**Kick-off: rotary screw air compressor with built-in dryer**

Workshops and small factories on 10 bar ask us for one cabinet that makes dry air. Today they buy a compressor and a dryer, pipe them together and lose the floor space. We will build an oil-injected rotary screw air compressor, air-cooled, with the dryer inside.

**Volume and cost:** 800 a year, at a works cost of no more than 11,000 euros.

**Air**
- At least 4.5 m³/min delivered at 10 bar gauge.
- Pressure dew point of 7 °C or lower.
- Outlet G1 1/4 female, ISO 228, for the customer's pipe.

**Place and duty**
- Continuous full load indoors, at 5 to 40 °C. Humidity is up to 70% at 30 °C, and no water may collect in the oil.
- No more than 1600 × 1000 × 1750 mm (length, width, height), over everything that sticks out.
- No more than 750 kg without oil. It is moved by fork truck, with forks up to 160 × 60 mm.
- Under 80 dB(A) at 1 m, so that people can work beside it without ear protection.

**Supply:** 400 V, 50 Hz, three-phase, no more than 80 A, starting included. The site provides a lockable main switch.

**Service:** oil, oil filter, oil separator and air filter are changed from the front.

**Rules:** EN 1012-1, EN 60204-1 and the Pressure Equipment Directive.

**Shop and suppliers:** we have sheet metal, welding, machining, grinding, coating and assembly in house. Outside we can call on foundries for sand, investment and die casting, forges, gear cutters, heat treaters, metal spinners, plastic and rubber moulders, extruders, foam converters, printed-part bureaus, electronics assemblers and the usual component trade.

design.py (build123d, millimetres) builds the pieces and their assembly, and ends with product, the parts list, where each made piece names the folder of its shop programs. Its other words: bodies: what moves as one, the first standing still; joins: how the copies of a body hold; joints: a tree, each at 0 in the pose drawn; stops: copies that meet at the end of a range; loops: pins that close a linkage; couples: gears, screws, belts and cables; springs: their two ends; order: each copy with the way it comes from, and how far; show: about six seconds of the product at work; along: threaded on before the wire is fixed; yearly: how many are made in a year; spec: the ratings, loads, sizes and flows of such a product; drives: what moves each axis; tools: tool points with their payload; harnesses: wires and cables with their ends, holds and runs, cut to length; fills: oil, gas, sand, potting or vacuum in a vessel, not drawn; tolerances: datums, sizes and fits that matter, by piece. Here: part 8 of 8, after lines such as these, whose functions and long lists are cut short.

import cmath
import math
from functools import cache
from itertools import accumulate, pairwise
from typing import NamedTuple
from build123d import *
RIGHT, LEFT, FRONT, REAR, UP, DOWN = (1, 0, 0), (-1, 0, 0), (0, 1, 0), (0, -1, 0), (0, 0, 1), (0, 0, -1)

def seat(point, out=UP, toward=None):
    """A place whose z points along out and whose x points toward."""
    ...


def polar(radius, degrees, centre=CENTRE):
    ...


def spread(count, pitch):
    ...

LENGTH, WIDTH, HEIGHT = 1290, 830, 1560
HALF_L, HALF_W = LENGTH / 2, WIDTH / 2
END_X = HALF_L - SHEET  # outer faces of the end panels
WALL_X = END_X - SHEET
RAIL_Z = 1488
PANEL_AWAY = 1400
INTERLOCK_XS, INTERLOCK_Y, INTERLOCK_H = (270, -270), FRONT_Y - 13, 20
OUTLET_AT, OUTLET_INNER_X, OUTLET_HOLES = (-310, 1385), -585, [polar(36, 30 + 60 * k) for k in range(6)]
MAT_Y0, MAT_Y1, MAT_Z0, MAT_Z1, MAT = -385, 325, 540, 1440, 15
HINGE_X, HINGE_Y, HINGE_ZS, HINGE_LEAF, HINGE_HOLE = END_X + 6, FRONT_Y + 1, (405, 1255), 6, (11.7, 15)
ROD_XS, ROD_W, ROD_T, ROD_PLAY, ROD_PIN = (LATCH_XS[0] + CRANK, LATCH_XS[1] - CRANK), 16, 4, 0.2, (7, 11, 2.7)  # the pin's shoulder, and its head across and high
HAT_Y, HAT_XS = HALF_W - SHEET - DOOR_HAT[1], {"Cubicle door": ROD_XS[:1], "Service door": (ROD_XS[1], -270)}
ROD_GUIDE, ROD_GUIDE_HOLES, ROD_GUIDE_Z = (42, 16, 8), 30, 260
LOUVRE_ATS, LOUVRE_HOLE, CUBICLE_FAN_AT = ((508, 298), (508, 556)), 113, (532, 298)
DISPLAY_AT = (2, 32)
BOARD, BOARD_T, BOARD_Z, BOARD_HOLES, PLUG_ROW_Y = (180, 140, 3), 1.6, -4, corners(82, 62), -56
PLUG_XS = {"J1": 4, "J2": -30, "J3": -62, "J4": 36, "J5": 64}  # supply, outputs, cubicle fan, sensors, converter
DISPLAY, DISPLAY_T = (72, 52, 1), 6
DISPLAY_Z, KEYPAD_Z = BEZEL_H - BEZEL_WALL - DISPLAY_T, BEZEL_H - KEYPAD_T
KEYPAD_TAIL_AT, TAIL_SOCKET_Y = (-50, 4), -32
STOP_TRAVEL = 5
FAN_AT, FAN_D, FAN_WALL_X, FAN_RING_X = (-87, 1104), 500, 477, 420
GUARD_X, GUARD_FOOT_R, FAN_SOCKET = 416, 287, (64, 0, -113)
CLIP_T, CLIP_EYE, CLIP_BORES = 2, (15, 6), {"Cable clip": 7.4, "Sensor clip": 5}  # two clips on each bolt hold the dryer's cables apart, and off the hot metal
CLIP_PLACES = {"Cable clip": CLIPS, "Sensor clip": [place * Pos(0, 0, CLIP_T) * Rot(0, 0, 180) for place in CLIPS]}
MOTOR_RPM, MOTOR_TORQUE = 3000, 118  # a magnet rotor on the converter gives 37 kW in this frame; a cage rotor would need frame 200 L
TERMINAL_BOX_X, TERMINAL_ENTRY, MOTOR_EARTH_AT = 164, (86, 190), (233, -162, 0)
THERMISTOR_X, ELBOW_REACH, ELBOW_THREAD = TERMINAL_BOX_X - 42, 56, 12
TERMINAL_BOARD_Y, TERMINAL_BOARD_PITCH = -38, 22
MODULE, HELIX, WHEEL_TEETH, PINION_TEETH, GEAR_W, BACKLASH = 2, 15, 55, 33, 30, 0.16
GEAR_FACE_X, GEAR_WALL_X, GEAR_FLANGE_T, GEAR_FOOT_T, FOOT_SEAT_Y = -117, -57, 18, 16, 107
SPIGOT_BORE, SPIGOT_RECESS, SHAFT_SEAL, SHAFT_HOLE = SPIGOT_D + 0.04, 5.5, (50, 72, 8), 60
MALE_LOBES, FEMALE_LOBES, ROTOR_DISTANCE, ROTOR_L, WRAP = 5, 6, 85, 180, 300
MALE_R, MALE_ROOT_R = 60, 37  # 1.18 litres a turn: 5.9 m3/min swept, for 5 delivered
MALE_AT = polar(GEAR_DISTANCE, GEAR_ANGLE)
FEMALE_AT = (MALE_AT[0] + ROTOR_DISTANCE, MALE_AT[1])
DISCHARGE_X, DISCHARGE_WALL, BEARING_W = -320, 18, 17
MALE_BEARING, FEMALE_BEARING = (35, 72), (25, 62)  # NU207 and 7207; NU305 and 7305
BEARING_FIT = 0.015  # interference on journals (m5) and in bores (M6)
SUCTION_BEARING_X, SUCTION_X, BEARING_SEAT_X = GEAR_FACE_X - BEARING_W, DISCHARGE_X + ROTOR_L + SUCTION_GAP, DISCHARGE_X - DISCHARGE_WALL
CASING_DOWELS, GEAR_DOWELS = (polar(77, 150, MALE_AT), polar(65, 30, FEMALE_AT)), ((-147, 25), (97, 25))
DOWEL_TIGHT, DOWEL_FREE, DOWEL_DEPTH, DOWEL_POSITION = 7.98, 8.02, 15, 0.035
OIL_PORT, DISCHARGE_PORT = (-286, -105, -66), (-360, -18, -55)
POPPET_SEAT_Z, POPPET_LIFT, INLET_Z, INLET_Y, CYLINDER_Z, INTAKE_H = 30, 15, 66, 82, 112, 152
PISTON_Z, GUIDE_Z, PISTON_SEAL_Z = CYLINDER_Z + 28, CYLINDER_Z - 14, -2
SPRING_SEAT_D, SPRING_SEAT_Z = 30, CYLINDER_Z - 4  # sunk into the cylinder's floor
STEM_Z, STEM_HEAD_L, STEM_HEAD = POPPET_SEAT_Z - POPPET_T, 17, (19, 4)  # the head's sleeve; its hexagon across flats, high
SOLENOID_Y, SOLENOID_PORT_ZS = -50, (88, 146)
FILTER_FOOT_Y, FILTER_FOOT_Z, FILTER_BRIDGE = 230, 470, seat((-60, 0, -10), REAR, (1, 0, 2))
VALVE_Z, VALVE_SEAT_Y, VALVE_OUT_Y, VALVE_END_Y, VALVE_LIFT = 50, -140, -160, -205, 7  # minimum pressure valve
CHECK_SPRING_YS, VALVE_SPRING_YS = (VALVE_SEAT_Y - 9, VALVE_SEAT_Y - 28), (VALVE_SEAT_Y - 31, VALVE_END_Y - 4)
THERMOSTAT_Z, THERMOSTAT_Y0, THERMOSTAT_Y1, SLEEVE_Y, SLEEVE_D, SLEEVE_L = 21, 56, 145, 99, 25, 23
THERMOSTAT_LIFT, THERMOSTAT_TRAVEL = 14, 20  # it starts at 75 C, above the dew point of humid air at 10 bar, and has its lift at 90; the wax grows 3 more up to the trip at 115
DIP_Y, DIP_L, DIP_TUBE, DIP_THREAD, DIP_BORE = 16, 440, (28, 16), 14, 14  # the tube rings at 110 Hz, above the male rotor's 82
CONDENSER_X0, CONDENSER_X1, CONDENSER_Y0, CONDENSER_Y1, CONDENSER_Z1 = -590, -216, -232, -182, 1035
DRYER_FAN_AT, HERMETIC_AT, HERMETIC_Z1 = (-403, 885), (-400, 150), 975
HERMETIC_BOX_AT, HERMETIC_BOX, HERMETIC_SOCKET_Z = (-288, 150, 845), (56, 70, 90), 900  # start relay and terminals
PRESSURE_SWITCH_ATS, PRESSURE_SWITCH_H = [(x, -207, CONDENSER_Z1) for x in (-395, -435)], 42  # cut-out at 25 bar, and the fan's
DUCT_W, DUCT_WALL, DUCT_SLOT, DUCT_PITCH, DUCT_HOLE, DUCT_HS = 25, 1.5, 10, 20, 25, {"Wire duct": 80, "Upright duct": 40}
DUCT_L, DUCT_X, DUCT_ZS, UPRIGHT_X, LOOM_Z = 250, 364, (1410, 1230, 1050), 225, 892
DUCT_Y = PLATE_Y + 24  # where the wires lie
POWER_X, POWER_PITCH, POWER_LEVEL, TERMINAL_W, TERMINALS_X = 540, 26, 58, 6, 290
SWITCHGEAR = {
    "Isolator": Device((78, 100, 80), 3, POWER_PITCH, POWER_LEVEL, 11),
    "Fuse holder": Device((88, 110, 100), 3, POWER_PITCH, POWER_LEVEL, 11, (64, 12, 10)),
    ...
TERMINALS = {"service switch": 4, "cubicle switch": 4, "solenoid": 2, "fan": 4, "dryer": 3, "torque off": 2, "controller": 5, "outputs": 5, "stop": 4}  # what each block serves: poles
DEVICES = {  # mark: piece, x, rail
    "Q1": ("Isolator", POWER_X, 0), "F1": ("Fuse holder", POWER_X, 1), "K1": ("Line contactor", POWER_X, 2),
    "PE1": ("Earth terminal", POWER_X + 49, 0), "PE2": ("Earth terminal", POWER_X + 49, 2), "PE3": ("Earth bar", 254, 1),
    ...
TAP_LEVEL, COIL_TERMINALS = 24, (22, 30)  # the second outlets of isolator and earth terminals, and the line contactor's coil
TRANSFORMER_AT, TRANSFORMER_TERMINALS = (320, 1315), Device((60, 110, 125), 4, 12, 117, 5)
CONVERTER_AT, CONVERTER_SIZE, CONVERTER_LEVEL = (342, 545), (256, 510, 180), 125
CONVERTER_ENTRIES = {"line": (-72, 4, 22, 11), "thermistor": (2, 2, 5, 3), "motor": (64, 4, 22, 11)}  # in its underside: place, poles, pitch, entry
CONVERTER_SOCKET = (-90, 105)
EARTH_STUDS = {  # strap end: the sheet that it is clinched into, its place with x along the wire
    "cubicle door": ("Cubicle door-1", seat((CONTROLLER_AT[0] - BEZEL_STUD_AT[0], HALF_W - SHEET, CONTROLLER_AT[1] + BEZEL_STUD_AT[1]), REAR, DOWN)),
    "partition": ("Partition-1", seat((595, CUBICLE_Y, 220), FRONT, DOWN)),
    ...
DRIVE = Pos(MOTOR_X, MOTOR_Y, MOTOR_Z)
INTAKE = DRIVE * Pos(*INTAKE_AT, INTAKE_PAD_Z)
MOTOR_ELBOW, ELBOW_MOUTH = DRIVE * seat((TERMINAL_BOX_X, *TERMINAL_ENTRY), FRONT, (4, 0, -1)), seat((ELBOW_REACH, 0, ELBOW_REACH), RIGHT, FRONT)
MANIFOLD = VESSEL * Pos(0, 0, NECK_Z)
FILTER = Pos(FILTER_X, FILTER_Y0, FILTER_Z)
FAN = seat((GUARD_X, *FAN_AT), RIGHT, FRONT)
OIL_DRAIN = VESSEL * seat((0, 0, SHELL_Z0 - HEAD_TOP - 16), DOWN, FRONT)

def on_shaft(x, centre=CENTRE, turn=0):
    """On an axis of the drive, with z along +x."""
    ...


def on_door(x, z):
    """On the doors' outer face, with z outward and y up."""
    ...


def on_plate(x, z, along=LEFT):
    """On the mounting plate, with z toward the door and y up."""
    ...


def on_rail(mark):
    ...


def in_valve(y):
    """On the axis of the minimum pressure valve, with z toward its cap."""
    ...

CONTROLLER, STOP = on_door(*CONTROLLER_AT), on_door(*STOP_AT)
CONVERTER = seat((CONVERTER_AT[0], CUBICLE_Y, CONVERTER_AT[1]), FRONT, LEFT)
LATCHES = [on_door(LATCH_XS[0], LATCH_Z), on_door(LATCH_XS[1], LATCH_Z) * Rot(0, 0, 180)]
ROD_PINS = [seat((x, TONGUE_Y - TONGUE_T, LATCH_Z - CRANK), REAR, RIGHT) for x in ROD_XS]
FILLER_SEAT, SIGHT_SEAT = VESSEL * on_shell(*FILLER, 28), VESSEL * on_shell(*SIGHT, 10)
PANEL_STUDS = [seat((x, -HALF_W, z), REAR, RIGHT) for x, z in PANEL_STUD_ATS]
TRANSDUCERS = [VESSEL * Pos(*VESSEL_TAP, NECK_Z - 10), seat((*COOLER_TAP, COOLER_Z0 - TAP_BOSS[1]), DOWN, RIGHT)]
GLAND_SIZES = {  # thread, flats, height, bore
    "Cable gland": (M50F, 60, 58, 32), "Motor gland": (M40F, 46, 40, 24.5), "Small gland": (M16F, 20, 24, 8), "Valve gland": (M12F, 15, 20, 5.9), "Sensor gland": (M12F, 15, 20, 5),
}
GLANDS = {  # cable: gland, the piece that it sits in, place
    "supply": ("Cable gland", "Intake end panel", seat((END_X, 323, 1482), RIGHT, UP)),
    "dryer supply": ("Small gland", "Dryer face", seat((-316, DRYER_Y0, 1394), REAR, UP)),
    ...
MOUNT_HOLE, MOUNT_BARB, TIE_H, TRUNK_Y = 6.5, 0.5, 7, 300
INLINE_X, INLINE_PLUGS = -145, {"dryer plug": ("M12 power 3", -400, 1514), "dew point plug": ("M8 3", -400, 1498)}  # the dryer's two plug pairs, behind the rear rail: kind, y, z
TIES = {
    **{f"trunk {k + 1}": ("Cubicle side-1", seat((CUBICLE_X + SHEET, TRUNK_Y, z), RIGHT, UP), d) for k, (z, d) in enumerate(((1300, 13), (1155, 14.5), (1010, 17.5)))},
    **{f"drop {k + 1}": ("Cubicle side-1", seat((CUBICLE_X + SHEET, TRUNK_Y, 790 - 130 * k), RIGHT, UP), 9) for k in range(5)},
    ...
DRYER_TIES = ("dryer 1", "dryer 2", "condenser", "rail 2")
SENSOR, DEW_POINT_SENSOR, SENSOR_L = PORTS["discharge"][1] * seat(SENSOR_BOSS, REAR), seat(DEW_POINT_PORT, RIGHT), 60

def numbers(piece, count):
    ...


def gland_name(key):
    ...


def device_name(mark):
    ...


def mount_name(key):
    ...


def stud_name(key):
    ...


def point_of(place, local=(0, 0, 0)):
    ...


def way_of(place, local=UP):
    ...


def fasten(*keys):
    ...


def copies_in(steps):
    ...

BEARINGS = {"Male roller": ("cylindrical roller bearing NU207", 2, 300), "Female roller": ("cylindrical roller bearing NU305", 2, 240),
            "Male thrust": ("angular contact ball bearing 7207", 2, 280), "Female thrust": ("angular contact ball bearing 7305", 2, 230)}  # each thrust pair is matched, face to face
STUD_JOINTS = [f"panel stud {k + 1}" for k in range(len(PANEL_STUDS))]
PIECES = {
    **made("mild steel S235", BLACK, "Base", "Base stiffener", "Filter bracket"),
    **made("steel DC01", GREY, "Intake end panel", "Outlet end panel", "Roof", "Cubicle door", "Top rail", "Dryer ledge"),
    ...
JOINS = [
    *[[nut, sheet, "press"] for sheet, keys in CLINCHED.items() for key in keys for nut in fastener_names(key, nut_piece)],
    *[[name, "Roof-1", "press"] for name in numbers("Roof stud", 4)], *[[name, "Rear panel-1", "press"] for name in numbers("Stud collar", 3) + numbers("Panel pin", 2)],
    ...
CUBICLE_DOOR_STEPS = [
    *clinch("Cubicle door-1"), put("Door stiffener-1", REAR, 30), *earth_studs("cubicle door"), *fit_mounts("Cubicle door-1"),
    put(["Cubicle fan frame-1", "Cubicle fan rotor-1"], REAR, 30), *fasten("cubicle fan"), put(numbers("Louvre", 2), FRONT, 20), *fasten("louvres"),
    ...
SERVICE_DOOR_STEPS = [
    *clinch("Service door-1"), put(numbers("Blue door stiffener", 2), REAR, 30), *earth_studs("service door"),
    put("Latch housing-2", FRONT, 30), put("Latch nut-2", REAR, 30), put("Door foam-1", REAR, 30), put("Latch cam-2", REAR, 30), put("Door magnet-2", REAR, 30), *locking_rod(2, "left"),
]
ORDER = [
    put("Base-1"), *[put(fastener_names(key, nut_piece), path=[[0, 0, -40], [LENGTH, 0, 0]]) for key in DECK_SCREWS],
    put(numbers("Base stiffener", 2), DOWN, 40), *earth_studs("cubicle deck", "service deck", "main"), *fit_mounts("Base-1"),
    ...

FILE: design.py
# Supplies:
#   400 V 3~ 72 A from the mains: cable gland, isolator Q1
#   230 V 3.5 A, for the dryer alone, from transformer T1 (4.35 A), between breakers Q3 and Q4; its neutral is earthed.
#     Q3 holds 100 A, against 63 of inrush; Q4 guards T1 from overload, and holds 40 A, against the dryer's 21 at its start
#   24 V DC from power supply G1, which takes 400 V from its own breaker Q5 and limits it to 2.5 A; its minus is earthed
# Loads, with what feeds or reads them and their cable:
#   main motor, 37 kW 68 A: fuses F1, contactor K1, converter; 4 x 25 screened; its thermistors, 2 x 0.25 screened
#   cooling fan, 0.8 kW 1.6 A: breaker Q2, contactor K2; 4 x 1.5
#   dryer, 0.7 kW 3.5 A at 230 V: contactor K3, and its own two pressure switches; 3 x 1.5
#   solenoid valve, 0.33 A, cubicle fan, 0.4 A, and the contactors' coils, all 24 V: the controller's relays; 0.75
#   outlet and dew point temperatures, vessel and delivery pressures: the controller's inputs; 2 x 0.25 screened each
#   converter's speed: the controller's RS-485 link; 3 x 0.25 screened
#   stop button and both door switches, in series in two channels: safety relay K4, which takes the converter's
#   torque off and cuts the feed of all coils and of the solenoid valve
# Earth: from PE1, 16 mm2 go by PE2 to the converter and to the base, and on to the partition; 4 mm2 go to the earth bar PE3,
#   and from it one wire each to fan, dryer, controller, cubicle door, G1, its minus and T1's neutral. A strap joins the service door;
#   serrated bolts and nuts cut through the coat of mounting plate, end panels, sill and roof

POLE_MARKS = {  # the terminals above and below
    **dict.fromkeys(("Isolator", "Fuse holder", "Line contactor", "Fan breaker"), ("1 3 5", "2 4 6")),
    "Earth terminal": ("PE", "PE"), "Earth bar": ("1 2 3 4", "5 6 7 8"), **dict.fromkeys(("Primary breaker", "Control breaker"), ("1 3", "2 4")), "Secondary breaker": ("1", "2"), "Small contactor": ("1 3 5 A1", "2 4 6 A2"),
    "Safety relay": ("A1 13 23 S11 S21", "A2 14 24 S12 S22"), "Power supply": ("P1 P2 M1 M2", "PE L1 L2 spare"),
    **{f"Terminal block {n}": (" ".join("12345"[:n]),) * 2 for n in TERMINALS.values()},
}
PHASES, EARTH_COLOUR, FERRULE_L = ("brown", "black", "grey"), "green-yellow", 5


def terminals(copy, place, marks, xs, y, level, by="ferrule"):
    """A row of wire entries in the upper or lower face of a device."""
    pins = {mark: point_of(place, (x, y, level)) for mark, x in zip(marks.split(), xs)}
    return {"on": copy, "by": by, "at": point_of(place, (sum(xs) / len(xs), y, level)), "out": way_of(place, (0, math.copysign(1, y), 0)), "row": way_of(place, RIGHT), "pins": pins}


def device_ends(*names):
    """Ends that are named by a device's mark and its side."""
    ends = {}
    for name in names:
        mark, side = name.rsplit(" ", 1)
        piece, below = DEVICES[mark][0], side == "below"
        (_, h, _), poles, pitch, level, *_ = SWITCHGEAR[piece]
        ends[name] = terminals(device_name(mark), on_rail(mark), POLE_MARKS[piece][below], spread(poles, pitch), -h / 2 if below else h / 2, level)
    return ends


def earth_tap(mark):
    return terminals(device_name(mark), on_rail(mark), "PE", [0], -SWITCHGEAR["Earth terminal"].size[1] / 2, TAP_LEVEL)


def converter_end(row, marks):
    middle, poles, pitch, _ = CONVERTER_ENTRIES[row]
    return terminals("Converter-1", CONVERTER, marks, [middle + x for x in spread(poles, pitch)], -CONVERTER_SIZE[1] / 2, CONVERTER_LEVEL)


def end_on(copy, by, place, **more):
    return {"on": copy, "by": by, "at": point_of(place), "out": way_of(place), "row": way_of(place, RIGHT), **more}


def plug(ref, **more):
    return {"board": "Controller board-1", "ref": ref, **more}


def to_plug(ref):
    """Cables come up behind the controller, and hook into its plugs."""
    return [point_of(CONTROLLER, (-PLUG_XS[ref], PLUG_ROW_Y + y, z)) for y, z in ((-45, -66), (-12, -78))]


def inline_plugs(out, other):
    return {name: {"by": kind, "at": [INLINE_X, y, z], "out": list(out), "row": list(UP), "mates": f"{other}.{name}"} for name, (kind, y, z) in INLINE_PLUGS.items()}


def plug_tails(tie):
    return [run(tie, length, name) for name, length in zip(INLINE_PLUGS, (50, 67))]


def made_up_in_place(ends):
    """Each cable is threaded through its gland bare; ferrules and plugs go on afterwards."""
    return {name: {**end, "fitted_in_place": True} for name, end in ends.items()}


def earth_end(key):
    place = EARTH_STUDS[key][1]
    return {"on": stud_name(key), "by": "ring M6", "at": point_of(place), "out": way_of(place, RIGHT), "row": way_of(place)}


def in_glands(*keys):
    return {f"gland {key}": {"by": gland_name(key), "at": point_of(place, (0, 0, GLAND_SIZES[gland][2] / 2)), "along": way_of(place)} for key in keys for gland, _, place in [GLANDS[key]]}


def tied(*keys):
    return {f"tie {key}": {"tie": mount_name(key), "at": point_of(place, (0, 0, TIE_H + d / 2)), "along": way_of(place, RIGHT)} for key in keys for _, place, d in [TIES[key]]}


def ties_of(*rows):
    return [key for key in TIES if key.rstrip(" 123456789") in rows]


def tied_along(row):
    """The ties of a straight row, and the lengths between them."""
    first, second, *_ = keys = ties_of(row)
    length = round(math.dist(point_of(TIES[first][1]), point_of(TIES[second][1]))) + 0.5
    return [item for key in keys for item in (length, f"tie {key}")][1:]


def breakout(at, along):
    return {"at": list(at), "along": list(along)}


def run(*via, **more):
    return {"via": [list(item) if isinstance(item, tuple) else item for item in via], **more}


def dressed(first, *via, duct=None):
    """Bent by hand along its points, which give its length."""
    return run(first, 0, *via, dressed=True, **({"in": duct} if duct else {}))


def net(name, size, amps, *pins):
    """Wires that loop from terminal to terminal."""
    return [[name, a, b, size, amps] for a, b in pairwise(pins)]


def three_phase(name, size, amps, first, second, marks=("246", "135")):
    return [[f"{name}{k + 1}", f"{first}.{a}", f"{second}.{b}", f"{size} black", amps] for k, (a, b) in enumerate(zip(*marks))]


def cable(kind, first, second, amps, nets, colours, pins=("12345", "12345"), **more):
    return {"kind": kind, "from": first, "to": second, "cores": [[name, a, b, colour, amps * (name != "PE")] for name, a, b, colour in zip(nets.split(), *pins, colours)], **more}


def harness(name, after, ends, holds, runs, wires=(), cables=()):
    return {"name": name, "after": after, "ends": ends, "holds": holds, "runs": runs, "wires": list(wires), "cables": list(cables)}


def mains_cable():
    """The site's cable, as far as the gland's mouth."""
    gland, _, place = GLANDS["supply"]
    ends = {"site": {"by": "open", "at": point_of(place, (0, 0, GLAND_SIZES[gland][2] - 4)), "out": list(LEFT)},
            "jacket": {"by": "strip", "at": point_of(place, (0, 0, -18)), "along": list(LEFT)}, **device_ends("Q1 above", "PE1 above")}
    runs = [run("site", 25, "gland supply", 47, "jacket"), run("jacket", 165, "Q1 above", cover="sleeve"), run("jacket", 185, (570, 345, 1440), "PE1 above")]
    wires = [[f"L{k + 1}", f"jacket.{k + 1}", f"Q1 above.{2 * k + 1}", f"25 mm2 {colour}", 72] for k, colour in enumerate(PHASES)] + net("PE", f"25 mm2 {EARTH_COLOUR}", 0, "jacket.4", "PE1 above.PE")
    return harness("Mains", "Converter-1", ends, in_glands("supply"), runs, wires, [cable("4x25 cable", "site", "jacket", 72, "L1 L2 L3 PE", (*PHASES, EARTH_COLOUR), d=GLAND_SIZES[gland][3])])


def links(name, first, second, size, amps):
    """A straight wire from each lower terminal of a device to the device under it."""
    upper, lower = device_ends(f"{first} below", f"{second} above").values()
    for k, ((a, start), (b, end)) in enumerate(zip(upper["pins"].items(), lower["pins"].items()), 1):
        ends = {first: {**upper, "at": start, "pins": {a: start}}, second: {**lower, "at": end, "pins": {b: end}}}
        way = run(first, round(math.dist(start, end)) - 2 * FERRULE_L, second)
        yield harness(f"Link {name.format(k)}", "Transformer-1", ends, {}, [way], net(name.format(k), size, amps, f"{first}.{a}", f"{second}.{b}"))


def converter_feed():
    """With it runs the cabinet's protective conductor, to the main stud in the base."""
    ends = {**device_ends("K1 below", "PE2 below"), "line": converter_end("line", "PE 1 2 3"), "PE2 tap": earth_tap("PE2"), "main stud": earth_end("main")}
    runs = [run("K1 below", 195, *tied_along("line"), 365, (530, 245, 200), (470, 295, 160), (420, 338, 200), "line", cover="ties"), run("PE2 below", 225, "tie line 1"),
            run("PE2 tap", 230, (578, 275, 890), "tie line 1"), run("tie line 4", 210, (556, 245, 190), "main stud")]
    wires = three_phase("3L", "25 mm2", 68, "K1 below", "line", ("246", "123")) + net("PE", f"16 mm2 {EARTH_COLOUR}", 0, "PE2 below.PE", "line.PE")
    wires += net("PE", f"16 mm2 flex {EARTH_COLOUR}", 0, "PE2 tap.PE", "main stud.1")
    return harness("Converter feed", "Converter-1", ends, tied(*ties_of("line")), runs, wires)


def motor_cable():
    """Screened from gland to gland; only its cores go on to the terminals."""
    board = DRIVE * seat((TERMINAL_BOX_X, TERMINAL_BOARD_Y, TERMINAL_ENTRY[1]), FRONT, RIGHT)
    ends = made_up_in_place({"winding": end_on("Motor-1", "lead", board, pitch=12), "output": converter_end("motor", "U V W PE")})
    ends |= {f"jacket {key}": {"by": "strip", "at": point_of(GLANDS[key][2], (0, 0, z)), "along": way_of(GLANDS[key][2], DOWN)} for key, z in (("motor", 0), ("to motor", -12))}
    runs = [run("jacket motor", 225, point_of(MOTOR_ELBOW, (13, 0, ELBOW_REACH - 13)), point_of(MOTOR_ELBOW), "winding", cover="sleeve"),
            run("jacket motor", 20, "gland motor", 580, (225, 0, 450), (272, 20, 310), "gland to motor", 32, "jacket to motor"), run("jacket to motor", 183, "output", cover="ties")]
    wires = []
    for jacket, end, marks in (("jacket motor", "winding", "1 2 3 4"), ("jacket to motor", "output", "U V W PE")):
        for k, (name, mark, colour) in enumerate(zip(("M1", "M2", "M3", "PE"), marks.split(), (*PHASES, EARTH_COLOUR)), 1):
            wires += net(name, f"25 mm2 flex {colour}", 68 * (name != "PE"), f"{jacket}.{k}", f"{end}.{mark}")
    return harness("Motor", "Converter-1", ends, in_glands("motor", "to motor"), runs, wires, [cable("4x25 screened cable", "jacket to motor", "jacket motor", 68, "M1 M2 M3 PE", (*PHASES, EARTH_COLOUR))])


def thermistor_lead():
    board = DRIVE * seat((THERMISTOR_X, TERMINAL_BOARD_Y, TERMINAL_ENTRY[1]), FRONT, RIGHT)
    ends = made_up_in_place({"winding": end_on("Motor-1", "lead", board), "input": converter_end("thermistor", "1 2")})
    way = run("winding", 134, "gland motor thermistor", 600, (-28, 5, 515), (10, 22, 430), (95, 10, 270), (175, -5, 160), "tie thermistor", 170, "gland to motor thermistor", 295, (260, 300, 160), (330, 338, 200), "input")
    return harness("Thermistor", "Converter-1", ends, in_glands("motor thermistor", "to motor thermistor") | tied("thermistor"), [way], [], [cable("2x0.25 screened cable", "input", "winding", 0.01, "PTC1 PTC2", ("white", "brown"))])


def panel_wiring():
    """Single wires between the devices on the plate; each row of terminals is led into its duct by the nearest slot, and two slots share a branch.

    Two wires at one terminal share a twin ferrule. The tap from Q1 to its breakers is short and ducted, as EN 60204-1, 7.2.8 allows.
    """
    rows = [("T1", "G1 above", "K4 above"),
            ("PE3 above", "Q4 above", "K3 above", "K2 above", "Q3 above", "Q5 above", "G1 below", "Q2 above", "K4 below", "Q1 tap", "PE1 tap"),
            ("PE3 below", "Q4 below", "K3 below", "K2 below", "Q3 below", "Q5 below", "Q2 below", *[f"X {use} above" for use in TERMINALS], "K1 coil")]
    (_, h, _), poles, pitch, level, *_ = TRANSFORMER_TERMINALS
    ends = {**device_ends(*[name for row in rows for name in row if name.endswith(("above", "below"))]),
            "T1": terminals("Transformer-1", on_plate(*TRANSFORMER_AT), "1 2 L N", spread(poles, pitch), h / 2, level),
            "Q1 tap": terminals("Isolator-1", on_rail("Q1"), "2 4 6", spread(3, POWER_PITCH), -SWITCHGEAR["Isolator"].size[1] / 2, TAP_LEVEL), "PE1 tap": earth_tap("PE1"),
            "K1 coil": terminals("Line contactor-1", on_rail("K1"), "A1 A2", COIL_TERMINALS, SWITCHGEAR["Line contactor"].size[1] / 2, TAP_LEVEL)}
    holds, runs = {"upright": breakout((UPRIGHT_X, DUCT_Y, DUCT_ZS[1]), UP)}, []
    slots = [DUCT_X + x for x in spread(DUCT_L // DUCT_PITCH, DUCT_PITCH)]
    for k, (row, z) in enumerate(zip(rows, DUCT_ZS)):
        duct, fingers = f"Wire duct-{k + 1}", {}
        for name in (ordered := sorted(row, key=lambda name: ends[name]["at"][0])):
            x, y, level = ends[name]["at"]
            n, slot = min(enumerate(slots), key=lambda item: abs(item[1] - x))
            beyond = x > DUCT_X + DUCT_L / 2
            if name != ordered[-1]:
                finger = f"under {name}" if beyond else f"branch {k + 1}/{n // 2 + 1}"
                fingers[finger] = breakout((x - POWER_PITCH if beyond else slots[n - n % 2] - DUCT_PITCH / 2, DUCT_Y, z), RIGHT)
            outside = z + math.copysign(DUCT_W - 4, level - z)
            way = [(x, DUCT_Y, z)] if beyond else [(slot, DUCT_Y, z), (slot, DUCT_Y, outside)]
            runs.append(dressed(finger, *way, *[(x, y, outside)] * (name == "T1"), name))
        first, *_ = fingers
        holds |= fingers
        runs.append(dressed("upright", first) if z == DUCT_ZS[1] else dressed("upright", (UPRIGHT_X, DUCT_Y, z), first, duct="Upright duct-1"))
        runs += [dressed(a, b, duct=duct) for a, b in pairwise(fingers)]
    live, neutral, earth, control = "1.5 mm2 red", "1.5 mm2 white", f"1.5 mm2 {EARTH_COLOUR}", "0.75 mm2 blue"
    wires = [
        *three_phase("1L", "2.5 mm2", 4.1, "Q1 tap", "Q2 above"), *[wire for a, b in pairwise(("Q2 above", "Q5 above", "Q3 above")) for wire in three_phase("1L", "2.5 mm2", 2.5, a, b, ("13", "13"))],
        *three_phase("4L", "1.5 mm2", 1.6, "Q2 below", "K2 above"), *three_phase("FAN", "1.5 mm2", 1.6, "K2 below", "X fan above", ("246", "123")),
        *three_phase("5L", "1.5 mm2", 2.5, "Q3 below", "T1", ("24", "12")), *three_phase("6L", "1.5 mm2", 0.3, "Q5 below", "G1 below", ("24", ("L1", "L2"))),
        *net("230V", live, 3.5, "T1.L", "Q4 above.1"), *net("L", live, 3.5, "K3 above.1", "Q4 below.2"), *net("N", neutral, 3.5, "T1.N", "K3 above.3"),
        *net("PE", f"4 mm2 {EARTH_COLOUR}", 0, "PE1 tap.PE", "PE3 above.1"), *net("PE", f"2.5 mm2 {EARTH_COLOUR}", 0, "PE3 below.8", "X controller above.5"),
        *net("N>PE", earth, 0, "T1.N", "PE3 above.2"), *net("PE", earth, 0, "G1 below.PE", "PE3 above.3"), *net("GND>PE", earth, 0, "G1 above.M1", "PE3 above.4"),
        *[["PE", f"PE3 below.{k}", pole, earth, 0] for k, pole in enumerate(("X fan above.4", "X dryer above.3", "X controller above.3"), 5)],
        *net("DRYER_L", live, 3.5, "K3 below.2", "X dryer above.1"), *net("DRYER_N", neutral, 3.5, "K3 below.4", "X dryer above.2"),
        *net("+24V", control, 1.8, "G1 above.P1", "X controller above.1"), *net("+24V", control, 1.1, "X controller above.4", "K4 above.13"), *net("+24V", control, 0.1, "G1 above.P2", "K4 above.A1"),
        *net("GND", control, 0.7, "G1 above.M1", "X controller above.2"), *net("GND", control, 1.2, "G1 above.M2", "K4 below.A2", "K3 below.A2", "X solenoid above.2", "K2 below.A2", "K1 coil.A2"),
        *net("SAFE", control, 1.1, "K4 below.14", "X outputs above.1"),
        *[[name, f"X outputs above.{k + 2}", coil, control, 0.33] for k, (name, coil) in enumerate(zip(OUTPUTS, ("X solenoid above.1", "K1 coil.A1", "K2 above.A1", "K3 above.A1")))],
        *net("STO_FEED", control, 0.05, "X torque off above.1", "K4 above.23"), *net("STO", control, 0.05, "K4 below.24", "X torque off above.2"),
    ]
    for k, channel in enumerate("AB"):
        loop = [f"K4 above.S{k + 1}1", *[f"X {use} above.{2 * k + pin}" for use in ("stop", "cubicle switch", "service switch") for pin in (1, 2)], f"K4 below.S{k + 1}2"]
        wires += [[f"STOP_{channel}{n + 1}", a, b, control, 0.03] for n, (a, b) in enumerate(zip(loop[::2], loop[1::2]))]
    return harness("Panel", "Transformer-1", ends, holds, runs, wires)


def field_wiring():
    """Cables from the machine to the terminals. The sensors' run on under them, and cross the hinge in the door's loom."""
    blocks, plug_leads = [f"X {use} below" for use in TERMINALS], {"J1": 240, "J2": 265, "J4": 250, "J5": 220}
    ends = {
        **device_ends(*blocks), "door earth": earth_end("cubicle door"), **{ref: plug(ref) for ref in plug_leads},
        "stop": end_on("Stop contacts-1", "ferrule", STOP * seat((0, -21, -36), REAR, RIGHT), pitch=6),
        "converter": end_on("Converter-1", "pluggable 3.81 5", CONVERTER * seat((CONVERTER_SOCKET[0], CONVERTER_SIZE[1] / 2, CONVERTER_SOCKET[1]), FRONT, RIGHT)),
        **{name: end_on(f"Door switch-{k + 1}", "M8 4", seat((x, INTERLOCK_Y, RAIL_Z - INTERLOCK_H), DOWN)) for k, (name, x) in enumerate(zip(("cubicle switch", "service switch"), INTERLOCK_XS))},
        **{name: end_on(f"Pressure transducer-{k + 1}", "M12 4", place * Pos(0, 0, 46), keyed="length") for k, (name, place) in enumerate(zip(("vessel", "delivery"), TRANSDUCERS))},
        "outlet": end_on("Temperature sensor-1", "M8 3", SENSOR * Pos(0, 0, SENSOR_L)),
        "solenoid": end_on("Solenoid valve-1", "lead", INTAKE * seat((-41, SOLENOID_Y - 8, 85), FRONT)),
        "fan": end_on("Fan motor-1", "M12 power 4", FAN * seat(FAN_SOCKET, RIGHT)),
        **inline_plugs(RIGHT, "Dryer"),
    }
    holds = {
        **in_glands(*[key for key in GLANDS if key.startswith("to ") and "motor" not in key]), **tied(*[key for key in TIES if key not in (*ties_of("line", "thermistor", "cubicle fan", "shroud"), *DRYER_TIES)]),
        **{f"{name.lower()} {k}": {"by": f"{name}-{k}", "at": point_of(place, (0, *CLIP_EYE)), "along": way_of(place, RIGHT)} for name, places in CLIP_PLACES.items() for k, place in enumerate(places, 1)},
        "tie guard": {"tie": "Fan guard-1", "at": point_of(FAN, (190, 0, -90.5)), "along": way_of(FAN, (1, 0, 0.2))},
        "tie filter": {"tie": "Air filter housing-1", "at": point_of(FILTER * FILTER_BRIDGE, (0, 0, TIE_H + 3)), "along": way_of(FILTER_BRIDGE, RIGHT)},
    }
    parting, y = holds["tie plate 2"]["at"][0], holds["tie plate 1"]["at"][1]
    drops = {name: ends[name]["at"][0] for name in blocks}
    holds |= {f"under {name}": breakout((x + math.copysign(30, x - parting), y, LOOM_Z), RIGHT) for name, x in drops.items()}
    loom = sorted((name for name in holds if name.startswith(("under", "tie plate"))), key=lambda name: holds[name]["at"][0])
    runs = [
        *[run(a, round(math.dist(holds[a]["at"], holds[b]["at"]), 1), b) for a, b in pairwise(loom)], *[run(f"under {name}", 63, name) for name in blocks],
        # up the cubicle's side
        run("tie plate 1", 160, *tied_along("trunk")[::-1], 165, "gland to dryer"),
        run("gland to dryer", 225, "cable clip 1", 255, (130, -110, 1436), "cable clip 2", 140, "cable clip 3", 197, (50, -378, 1448), (5, -384, 1486), "tie rail 1", 50, "dryer plug"),
        run("tie trunk 1", 196, "gland to dew point", 245, "sensor clip 1", 258, (44, -110, 1436), "sensor clip 2", 116, "sensor clip 3", 205, (35, -364, 1442), (-20, -380, 1486), "tie rail 3", 44, "dew point plug"),
        run("tie trunk 1", 190, (235, 345, 1370), "cubicle switch"),
        run("tie trunk 1", 190, (222, 330, 1400), "gland to service switch", 135, *tied_along("switch"), 180, (-195, INTERLOCK_Y, 1440), (-240, INTERLOCK_Y, 1408), "service switch"),
        run("tie trunk 2", 216, (226, 330, 1280), "gland to delivery pressure", 225, (120, 315, 1320), (116, 230, 1332), "delivery"),
        run("tie trunk 3", 155, "gland to fan", 190, (262, 148, FAN_AT[1]), "tie guard", 84, "fan"),
        run("tie plate 1", 74, "gland to vessel pressure", 140, "vessel"),
        # down to the deck
        run("tie plate 1", 150, *tied_along("drop"), 165, "gland to airend", 185, "tie airend"),
        run("tie airend", 144, "tie temperature 1", 335, (35, -160, 178), (0, -235, 172), "tie temperature 2", 350, (-200, -336, 140), (-275, -312, 180), (-345, -288, 225), "outlet"),
        run("tie drop 5", 138, "gland to solenoid", 195, "tie valve", 138, *tied_along("solenoid"), 475, (-430, 8, 210), (-452, -4, 440), "tie filter", 285, (-410, -60, 612), (-390, -170, 608), "solenoid"),
        # to the converter and the door
        run("tie plate 3", 110, "tie end panel", 165, "tie post", 555, (585, 380, 660), (540, 385, 615), (495, 390, 680), "tie door", cover="grey spiral"),
        run("tie end panel", 265, (590, 345, 880), (470, 325, 865), "converter"),
        run("tie door", 135, "stop"), run("tie door", 122, "tie controller", 100, "door earth"),
        *[run("tie controller", length, *to_plug(ref), ref, cover="ties") for ref, length in plug_leads.items()],
    ]
    control, pair = "0.75 mm2 flex blue", ("white", "brown")
    wires = [
        *net("+24V", control, 1.8, "X controller below.1", "J1.1"), *net("GND", control, 0.7, "X controller below.2", "J1.2"), *net("+24V", control, 1.1, "J1.4", "X controller below.4"),
        *net("PE", f"0.75 mm2 flex {EARTH_COLOUR}", 0, "X controller below.3", "J1.3"), *net("PE", f"2.5 mm2 flex {EARTH_COLOUR}", 0, "X controller below.5", "door earth.1"),
        *[[name, f"X outputs below.{k + 1}", f"J2.{k + 1}", control, 0.33 if k else 1.1] for k, name in enumerate(("SAFE", *OUTPUTS))],
        *[[f"STOP_{name}", f"X stop below.{k + 1}", f"stop.{k + 1}", control, 0.03] for k, name in enumerate(("A1", "A2", "B1", "B2"))],
    ]
    cables = [
        cable("4x1.5 cable", "X fan below", "fan", 1.6, "FAN1 FAN2 FAN3 PE", (*PHASES, EARTH_COLOUR)),
        cable("3x1.5 grey cable", "X dryer below", "dryer plug", 3.5, "DRYER_L DRYER_N PE", ("brown", "blue", EARTH_COLOUR)),
        cable("2x0.75 cable", "X solenoid below", "solenoid", 0.33, f"{OUTPUTS[0]} GND", ("brown", "blue")),
        *[cable("4x0.25 cable", f"X {name} below", name, 0.03, f"STOP_A{n} STOP_A{n + 1} STOP_B{n} STOP_B{n + 1}", (*pair, "blue", "black")) for name, n in (("cubicle switch", 2), ("service switch", 3))],
        cable("2x0.25 screened cable", "X torque off below", "converter", 0.05, "STO_FEED STO", pair, ("12", "45")),
        cable("3x0.25 screened cable", "J5", "converter", 0.05, "RS485_A RS485_B GND", (*pair, "green")),
        cable("2x0.25 screened cable", "J4", "outlet", 0.002, "T_OUTLET GND", pair), cable("2x0.25 screened grey cable", "J4", "dew point plug", 0.002, "T_DEW GND", pair, ("34", "12")),
        cable("2x0.25 screened cable", "J4", "vessel", 0.02, "LOOP P_VESSEL", pair, ("56", "13")), cable("2x0.25 screened cable", "J4", "delivery", 0.02, "LOOP P_DELIVERY", pair, ("78", "13")),
    ]
    later = {"@switchgear": [*blocks, *[name for name in loom if name.startswith("tie")]], "Converter-1": ["converter"], "@cubicle door": [*plug_leads, "stop", "door earth", "tie door", "tie controller"]}
    for step, names in later.items():
        for name in names:
            (ends | holds)[name]["after"] = step
    return harness("Field", "Drain socket-1", made_up_in_place(ends), holds, runs, wires, cables)

def dryer_leads():
    """Laid on the bench while the dryer is open. Its two tails are plugged to the field cables once it stands in the cabinet."""
    ends = made_up_in_place({"compressor": end_on("Refrigerant compressor-1", "M12 power 3", Pos(*HERMETIC_BOX_AT[:2], HERMETIC_SOCKET_Z)),
                             "dew point": end_on("Temperature sensor-2", "M8 3", DEW_POINT_SENSOR * Pos(0, 0, SENSOR_L)), **inline_plugs(LEFT, "Field")})
    holds = {**in_glands("dryer supply", "dryer signal"), **tied(*DRYER_TIES), "pair": breakout((-292, -332, 1458), (2, -2, 3))}
    for name in ("tie rail 2", *INLINE_PLUGS):
        (ends | holds)[name]["after"] = "Drain socket-1"
    runs = [*plug_tails("tie rail 2"), run("tie rail 2", 112, "pair"),
            run("pair", 110, "gland dryer supply", 157, (-313, -218, 1360), *tied_along("dryer"), 156, "tie condenser", 345, (-290, 90, 1015), "compressor"),
            run("pair", 110, (-275, -305, 1405), "gland dryer signal", 287, (-262, -160, 1420), (-330, -102, 1342), "dew point")]
    cables = [cable("3x1.5 grey cable", "dryer plug", "compressor", 3.5, "DRYER_L DRYER_N PE", ("brown", "blue", EARTH_COLOUR)),
              cable("2x0.25 screened grey cable", "dew point plug", "dew point", 0.002, "T_DEW GND", ("white", "brown"))]
    return harness("Dryer", "Suction pipe-1", ends, holds, runs, [], cables)


def cubicle_fan_lead():
    ends = {"J3": plug("J3"), "fan": end_on("Cubicle fan frame-1", "lead", on_door(*CUBICLE_FAN_AT) * seat((40, 60, -14), FRONT))}
    way = run("J3", 220, *to_plug("J3")[::-1], *tied_along("cubicle fan"), 180, "fan")
    return harness("Cubicle fan", "Door magnet-1", ends, tied(*ties_of("cubicle fan")), [way], [], [cable("2x0.75 cable", "J3", "fan", 0.4, "VENT GND", ("red", "black"))])


def dryer_fan_lead():
    x, z = DRYER_FAN_AT
    ends = {"box": end_on("Refrigerant compressor-1", "lead", Pos(HERMETIC_BOX_AT) * seat((10, -HERMETIC_BOX[1] / 2, 0), REAR)),
            "motor": end_on("Dryer fan motor-1", "lead", seat((x + 20, CONDENSER_Y1 + 150, z), FRONT))}
    return harness("Dryer fan", "Condenser-1", ends, {}, [run("box", 200, "motor")], [], [cable("3x0.75 cable", "box", "motor", 0.5, "CONDENSER_FAN DRYER_N PE", ("brown", "blue", EARTH_COLOUR))])


def pressure_switch_leads():
    """One breaks the refrigerant compressor's feed, the other closes the fan's."""
    names = ("cut-out", "fan switch")
    ends = {"box": end_on("Refrigerant compressor-1", "lead", Pos(HERMETIC_BOX_AT) * seat((10, -HERMETIC_BOX[1] / 2, 28), REAR)),
            **{name: end_on(f"Pressure switch-{k + 1}", "lead", Pos(at) * Pos(0, 0, PRESSURE_SWITCH_H)) for k, (name, at) in enumerate(zip(names, PRESSURE_SWITCH_ATS))}}
    runs = [run("tie shroud", 350, "box"), *[run(name, 150, (x - 10, y + 22, z + 75), "tie shroud") for name, (x, y, z) in zip(names, PRESSURE_SWITCH_ATS)]]
    cables = [cable("2x0.75 cable", "box", name, amps, f"DRYER_L {load}", ("brown", "black"), (pins, "12")) for name, load, pins, amps in zip(names, ("COMPRESSOR", "CONDENSER_FAN"), ("12", "34"), (3, 0.5))]
    return harness("Pressure switches", mount_name("shroud"), ends, tied("shroud"), runs, [], cables)


def flat_tail(name, ways, ref, place, length):
    ends = {"tail": end_on(f"Controller {name.lower()}-1", "lead", CONTROLLER * place), ref: plug(ref)}
    return harness(name, "Controller board-1", ends, {}, [run("tail", length, ref)], [], [{"kind": f"FFC {ways}-way 1.0 pitch", "from": "tail", "to": ref, "amps": 0.05}])


def earth_strap(name, after, mm2, first, second, *via):
    return harness(name, after, {key: earth_end(key) for key in (first, second)}, {}, [run(first, *via, second)], net("PE", f"{mm2} mm2 flex {EARTH_COLOUR}", 0, f"{first}.1", f"{second}.1"))


OUTPUTS = ("LOAD", "LINE_ON", "FAN_ON", "DRYER_ON")
HARNESSES = [
    mains_cable(),
    *links("1L{}", "Q1", "F1", "25 mm2 black", 68), *links("2L{}", "F1", "K1", "25 mm2 black", 68), *links("PE", "PE1", "PE2", f"16 mm2 {EARTH_COLOUR}", 0),
    converter_feed(), motor_cable(), thermistor_lead(), panel_wiring(), field_wiring(), dryer_leads(), cubicle_fan_lead(), dryer_fan_lead(), pressure_switch_leads(),
    flat_tail("Display", 8, "J6", seat((DISPLAY_AT[0], DISPLAY_AT[1] - DISPLAY[1] / 2, DISPLAY_Z + 1), REAR, RIGHT), 35),
    flat_tail("Keypad", 10, "J7", seat((*KEYPAD_TAIL_AT, KEYPAD_Z), DOWN, RIGHT), 40),
    earth_strap("Base bond", "Converter-1", 16, "partition", "cubicle deck", 145),
    earth_strap("Service door bond", "@service door", 6, "service door", "service deck", 335),
]


def door_body(steps, end, hinges):
    carried = copies_in([*steps, *fasten(f"{end} door leaves")])
    return [name for name in carried if not name.startswith(("Latch cam", "Rod pin", "Locking rod", "Stop button", "Cubicle fan rotor"))] + [f"Hinge door leaf-{k}" for k in hinges]


def inner_rings(rotor):
    return [copy for name, (_, count, _) in BEARINGS.items() if name.startswith(rotor) for copy in numbers(f"{name} inner", count)]


def joint(name, kind, at, axis, on="frame", **more):
    return {"name": name, "type": kind, "on": on, "moves": name, "at": list(at), "axis": list(axis), **more}


def airend_datums(x):
    """The discharge joint's face, and the seats of both roller bearings at x."""
    return [[DISCHARGE_X, *polar(MALE_R + 15, 90, MALE_AT)], *[[x, *polar((d - BEARING_FIT) / 2, 90, at)] for at, (_, d) in ((MALE_AT, MALE_BEARING), (FEMALE_AT, FEMALE_BEARING))]]


def dowel_positions(x, dowels):
    """Each pair is reamed on the mill in one set-up, so that any casing and gear housing fit any rotor housing."""
    return [{"at": [x, *at], "position": DOWEL_POSITION} for at in dowels]


product = {
    "name": "Rotary screw air compressor, 37 kW, 10 bar, with dryer",
    "yearly": 800,
    "pieces": PIECES,
    "bodies": {
        "frame": ["Base-1"],
        "motor": ["Motor shaft-1", "Seal sleeve-1", "Sleeve O-ring-1", "Wheel key-1", "Gear wheel-1", "Wheel washer-1", *copies_in(fasten("wheel"))],
        "male rotor": ["Male rotor-1", "Pinion key-1", "Pinion-1", "Pinion washer-1", "Male shim-1", "Male lock washer-1", "Male locknut-1", *inner_rings("Male"), *copies_in(fasten("pinion"))],
        "female rotor": ["Female rotor-1", "Female shim-1", "Female lock washer-1", "Female locknut-1", "Circlip-1", *inner_rings("Female")],
        "cooling fan": ["Fan impeller-1"],
        "dryer fan": ["Dryer fan-1"],
        "intake valve": ["Intake stem-1", "Stem head-1", "Intake piston-1", "Intake piston O-ring-1"],
        "intake check": ["Intake poppet-1", "Poppet seal-1"],
        "minimum pressure valve": ["Valve piston-1", "Valve piston O-ring-1"],
        "check valve": ["Check shutter-1", "Shutter seal-1"],
        "thermostat": ["Thermostat element-1"],
        "oil drain": ["Drain lever-1"],
        "cubicle door": door_body(CUBICLE_DOOR_STEPS, "right", (1, 2)),
        "service door": door_body(SERVICE_DOOR_STEPS, "left", (3, 4)),
        "cubicle latch": ["Latch cam-1", "Rod pin-1"],
        "service latch": ["Latch cam-2", "Rod pin-2"],
        "cubicle rod": ["Locking rod-1"],
        "service rod": ["Locking rod-2"],
        "stop button": ["Stop button-1"],
        "cubicle fan": ["Cubicle fan rotor-1"],
        "isolator": ["Isolator knob-1"],
        "intake mat": ["Intake mat-1"],
        "rear panel": ["Rear panel-1", "Rear foam-1", "Duct collar-1", *numbers("Stud collar", 3), *numbers("Stud washer", 3), *numbers("Panel pin", 2)],
        **{name: [stud] for name, stud in zip(STUD_JOINTS, numbers("Panel stud", 3))},
    },
    "joins": JOINS,
    # the detents and seat friction that hold drain lever, latches, stop button, isolator and panel studs lie inside those units
    "joints": [
        joint("motor", "hinge", point_of(on_shaft(0)), LEFT),
        joint("male rotor", "hinge", point_of(on_shaft(GEAR_FACE_X, MALE_AT)), RIGHT),
        joint("female rotor", "hinge", point_of(on_shaft(GEAR_FACE_X, FEMALE_AT)), LEFT),
        joint("cooling fan", "hinge", point_of(FAN), RIGHT),
        joint("dryer fan", "hinge", (DRYER_FAN_AT[0], CONDENSER_Y1 + 55, DRYER_FAN_AT[1]), REAR),
        joint("intake valve", "slide", point_of(INTAKE, (0, 0, CYLINDER_Z)), DOWN, range=[0, POPPET_LIFT]),
        joint("intake check", "slide", point_of(INTAKE, (0, 0, POPPET_SEAT_Z)), UP, "intake valve", range=[0, POPPET_LIFT], after={"intake valve": POPPET_LIFT}, holds_by="load"),
        joint("minimum pressure valve", "slide", point_of(in_valve(VALVE_SPRING_YS[0])), REAR, range=[0, VALVE_LIFT], holds_by="load"),
        joint("check valve", "slide", point_of(in_valve(CHECK_SPRING_YS[0])), FRONT, "minimum pressure valve", range=[0, VALVE_LIFT], after={"minimum pressure valve": VALVE_LIFT}, holds_by="load"),
        joint("thermostat", "slide", point_of(MANIFOLD, (0, SLEEVE_Y, THERMOSTAT_Z)), REAR, range=[0, THERMOSTAT_TRAVEL], holds_by="load"),
        joint("oil drain", "hinge", point_of(OIL_DRAIN, (16, 0, 26)), FRONT, range=[0, 90], holds_by=["Drain valve-1", "Drain lever-1"]),
        joint("cubicle door", "hinge", (HINGE_X, HINGE_Y, HINGE_ZS[0]), DOWN, range=[0, 180], after={"cubicle latch": 90}, holds_by="hand"),
        joint("service door", "hinge", (-HINGE_X, HINGE_Y, HINGE_ZS[0]), UP, range=[0, 180], after={"service latch": 90}, holds_by="hand"),
        joint("cubicle latch", "hinge", point_of(LATCHES[0]), REAR, "cubicle door", range=[0, 90], holds_by=["Latch housing-1", "Latch cam-1"]),
        joint("service latch", "hinge", point_of(LATCHES[1]), FRONT, "service door", range=[0, 90], holds_by=["Latch housing-2", "Latch cam-2"]),
        *[joint(f"{door} rod", "hinge", point_of(pin), REAR, f"{door} latch") for door, pin in zip(("cubicle", "service"), ROD_PINS)],
        joint("stop button", "slide", point_of(STOP), REAR, "cubicle door", range=[0, STOP_TRAVEL], holds_by=["Stop housing-1", "Stop button-1"]),
        joint("cubicle fan", "hinge", point_of(on_door(*CUBICLE_FAN_AT), (0, 0, -25)), FRONT, "cubicle door"),
        joint("isolator", "hinge", point_of(on_rail("Q1"), (0, 0, SWITCHGEAR["Isolator"].size[2])), FRONT, range=[0, 90], holds_by=["Isolator-1", "Isolator knob-1"]),
        joint("intake mat", "slide", (END_X + MAT / 2, 0, (MAT_Z0 + MAT_Z1) / 2), REAR, range=[0, MAT_Y1 - MAT_Y0], comes_out=True, holds_by=["Grid upright-3", "Intake mat-1"]),
        joint("rear panel", "slide", (0, -HALF_W, HEIGHT / 2), REAR, range=[0, PANEL_AWAY], comes_out=True, after=dict.fromkeys(STUD_JOINTS, 90)),
        *[joint(name, "hinge", point_of(place), REAR, "rear panel", range=[0, 90], holds_by=[f"Stud collar-{k + 1}", f"Panel stud-{k + 1}"]) for k, (name, place) in enumerate(zip(STUD_JOINTS, PANEL_STUDS))],
    ],
    "loops": [{"type": "slot", "between": [f"{door} rod", f"{door} door"], "at": [x, HAT_Y - ROD_PLAY - ROD_T / 2, ROD_GUIDE_Z], "axis": list(REAR), "along": list(UP)}
              for door, x in zip(("cubicle", "service"), ROD_XS)],
    "stops": [
        {"joint": "intake valve", "at": 0, "between": ["Intake poppet-1", "Intake body-1"]},
        {"joint": "intake valve", "at": POPPET_LIFT, "between": ["Intake piston-1", "Intake body-1"]},
        {"joint": "intake check", "at": 0, "between": ["Intake poppet-1", "Stem head-1"]},
        {"joint": "intake check", "at": POPPET_LIFT, "between": ["Intake poppet-1", "Intake body-1"]},
        {"joint": "check valve", "at": 0, "between": ["Check shutter-1", "Valve piston-1"]},
        {"joint": "check valve", "at": VALVE_LIFT, "between": ["Check shutter-1", "Manifold-1"]},
        {"joint": "minimum pressure valve", "at": 0, "between": ["Check shutter-1", "Manifold-1"]},
        {"joint": "minimum pressure valve", "at": VALVE_LIFT, "between": ["Valve piston-1", "Valve cap-1"]},
        {"joint": "thermostat", "at": 0, "between": ["Thermostat element-1", "Thermostat cap-1"]},
        {"joint": "thermostat", "at": THERMOSTAT_TRAVEL, "between": ["Thermostat element-1", "Manifold-1"]},
        {"joint": "cubicle door", "at": 180, "between": ["Hinge door leaf-1", "Hinge frame leaf-1"]},
        {"joint": "service door", "at": 180, "between": ["Hinge door leaf-3", "Hinge frame leaf-3"]},
    ],
    "couples": [
        {"follows": "male rotor", "drive": "motor", "ratio": WHEEL_TEETH / PINION_TEETH, "between": ["Pinion-1", "Gear wheel-1"]},
        {"follows": "female rotor", "drive": "male rotor", "ratio": MALE_LOBES / FEMALE_LOBES, "between": ["Female rotor-1", "Male rotor-1"]},
    ],
    "springs": [
        {"copy": "Intake spring-1", "from": ["frame", point_of(INTAKE, (0, 0, SPRING_SEAT_Z))], "to": ["intake valve", point_of(INTAKE, (0, 0, PISTON_Z))]},
        {"copy": "Poppet spring-1", "from": ["intake valve", point_of(INTAKE, (0, 0, STEM_Z - STEM_HEAD_L))], "to": ["intake check", point_of(INTAKE, (0, 0, STEM_Z))]},
        {"copy": "Valve spring-1", "from": ["minimum pressure valve", point_of(in_valve(VALVE_SPRING_YS[0]))], "to": ["frame", point_of(in_valve(VALVE_SPRING_YS[1]))]},
        {"copy": "Check spring-1", "from": ["check valve", point_of(in_valve(CHECK_SPRING_YS[0]))], "to": ["minimum pressure valve", point_of(in_valve(CHECK_SPRING_YS[1]))]},
        {"copy": "Thermostat spring-1", "from": ["frame", point_of(MANIFOLD, (0, THERMOSTAT_Y0, THERMOSTAT_Z))], "to": ["thermostat", point_of(MANIFOLD, (0, SLEEVE_Y, THERMOSTAT_Z))]},
    ],
    "drives": [
        {"joint": "motor", "by": ["Motor-1", "Motor shaft-1"], "rated": MOTOR_TORQUE, "peak": 190, "speed": 6 * MOTOR_RPM, "brake": False},
        {"joint": "cooling fan", "by": ["Fan motor-1", "Fan impeller-1"], "rated": 4, "peak": 9, "speed": 6 * 1400, "brake": False},
        {"joint": "dryer fan", "by": ["Dryer fan motor-1", "Dryer fan-1"], "rated": 0.18, "peak": 0.25, "speed": 6 * 1300, "brake": False},
        {"joint": "cubicle fan", "by": ["Cubicle fan frame-1", "Cubicle fan rotor-1"], "rated": 0.018, "peak": 0.03, "speed": 6 * 3200, "brake": False},
        {"joint": "intake valve", "by": ["Intake body-1", "Intake piston-1"], "rated": 660, "peak": 1800, "speed": 50, "brake": False},  # control air at 4 and 10 bar, less spring and friction
    ],
    "tools": [{"on": "Male rotor-1", "at": point_of(on_shaft(DISCHARGE_X + ROTOR_L / 2, MALE_AT)), "payload_kg": 0}],
    "fills": [{"in": "Refrigerant compressor-1", "of": "refrigerant R134a", "litres": 0.5}],  # 0.6 kg, weighed in after evacuation
    "tolerances": {
        "Gear housing": {"datums": [[GEAR_FACE_X, GEAR_DOWELS[0][0], MALE_AT[1] - 20], [GEAR_WALL_X + 5, 0, SHAFT_SEAL[1] / 2]], "features": dowel_positions(GEAR_FACE_X + 6, GEAR_DOWELS)},
        "Rotor housing": {"datums": airend_datums(GEAR_FACE_X - BEARING_W / 2), "features": dowel_positions(GEAR_FACE_X - 6, GEAR_DOWELS) + dowel_positions(DISCHARGE_X + 6, CASING_DOWELS)},
        "Discharge casing": {"datums": airend_datums(BEARING_SEAT_X - BEARING_W / 2), "features": dowel_positions(DISCHARGE_X - 6, CASING_DOWELS)},
    },
    "harnesses": HARNESSES,
    "order": ORDER,
    "show": [
        {"move": dict.fromkeys(STUD_JOINTS, 90), "seconds": 0.3},
        {"move": {"rear panel": PANEL_AWAY}, "seconds": 0.8},
        {"move": {"motor": 216, "cooling fan": 144, "dryer fan": 144, "cubicle fan": 216}, "seconds": 1, "steady": True},
        {"move": {"motor": 648, "cooling fan": 360, "dryer fan": 360, "cubicle fan": 648, "intake valve": POPPET_LIFT}, "seconds": 1, "steady": True},
        {"move": {"motor": 1512, "cooling fan": 792, "dryer fan": 792, "cubicle fan": 1512, "minimum pressure valve": VALVE_LIFT, "thermostat": THERMOSTAT_LIFT}, "seconds": 1.5, "steady": True},
        {"move": {"stop button": STOP_TRAVEL, "intake valve": 0, "minimum pressure valve": 0}, "seconds": 0.3},
        {"move": {"service latch": 90, "cubicle latch": 90}, "seconds": 0.3},
        {"move": {"service door": 110, "cubicle door": 110}, "seconds": 1.2},
    ],
    "spec": {
        "size": [None, None, HEIGHT],
        "grams": 650000,
        "volts": 400,
        "watts": 37000,
        "hot": {"Thermostat element-1": 90},  # the oil at full load
        "mates": [["Gear housing-1", "IEC 160 B5 bell"], ["Outlet socket-1", "G1 1/4"], ["Filler boss-1", "G1 port", point_of(FILLER_SEAT), way_of(FILLER_SEAT)],
                  ["Small boss-2", "G1/2 port"], ["Sensor boss-1", "G1/4 port"]],
        "flows": [
            {"of": "air", "bar": 10, "in": point_of(DRIVE, DISCHARGE_PORT), "out": [-WALL_X, *OUTLET_AT], "open": {"minimum pressure valve": VALVE_LIFT}, "shut": {"minimum pressure valve": 0}, "bore": 16},
            {"of": "oil", "bar": 10, "in": point_of(MANIFOLD, (0, DIP_Y, 30 - DIP_L)), "out": point_of(DRIVE, OIL_PORT), "bore": 8},
        ],
        "loads": [{"in": "Vessel shell-1", "bar": 11.5}, {"joint": "motor", "newton_metres": MOTOR_TORQUE}],
    },
}
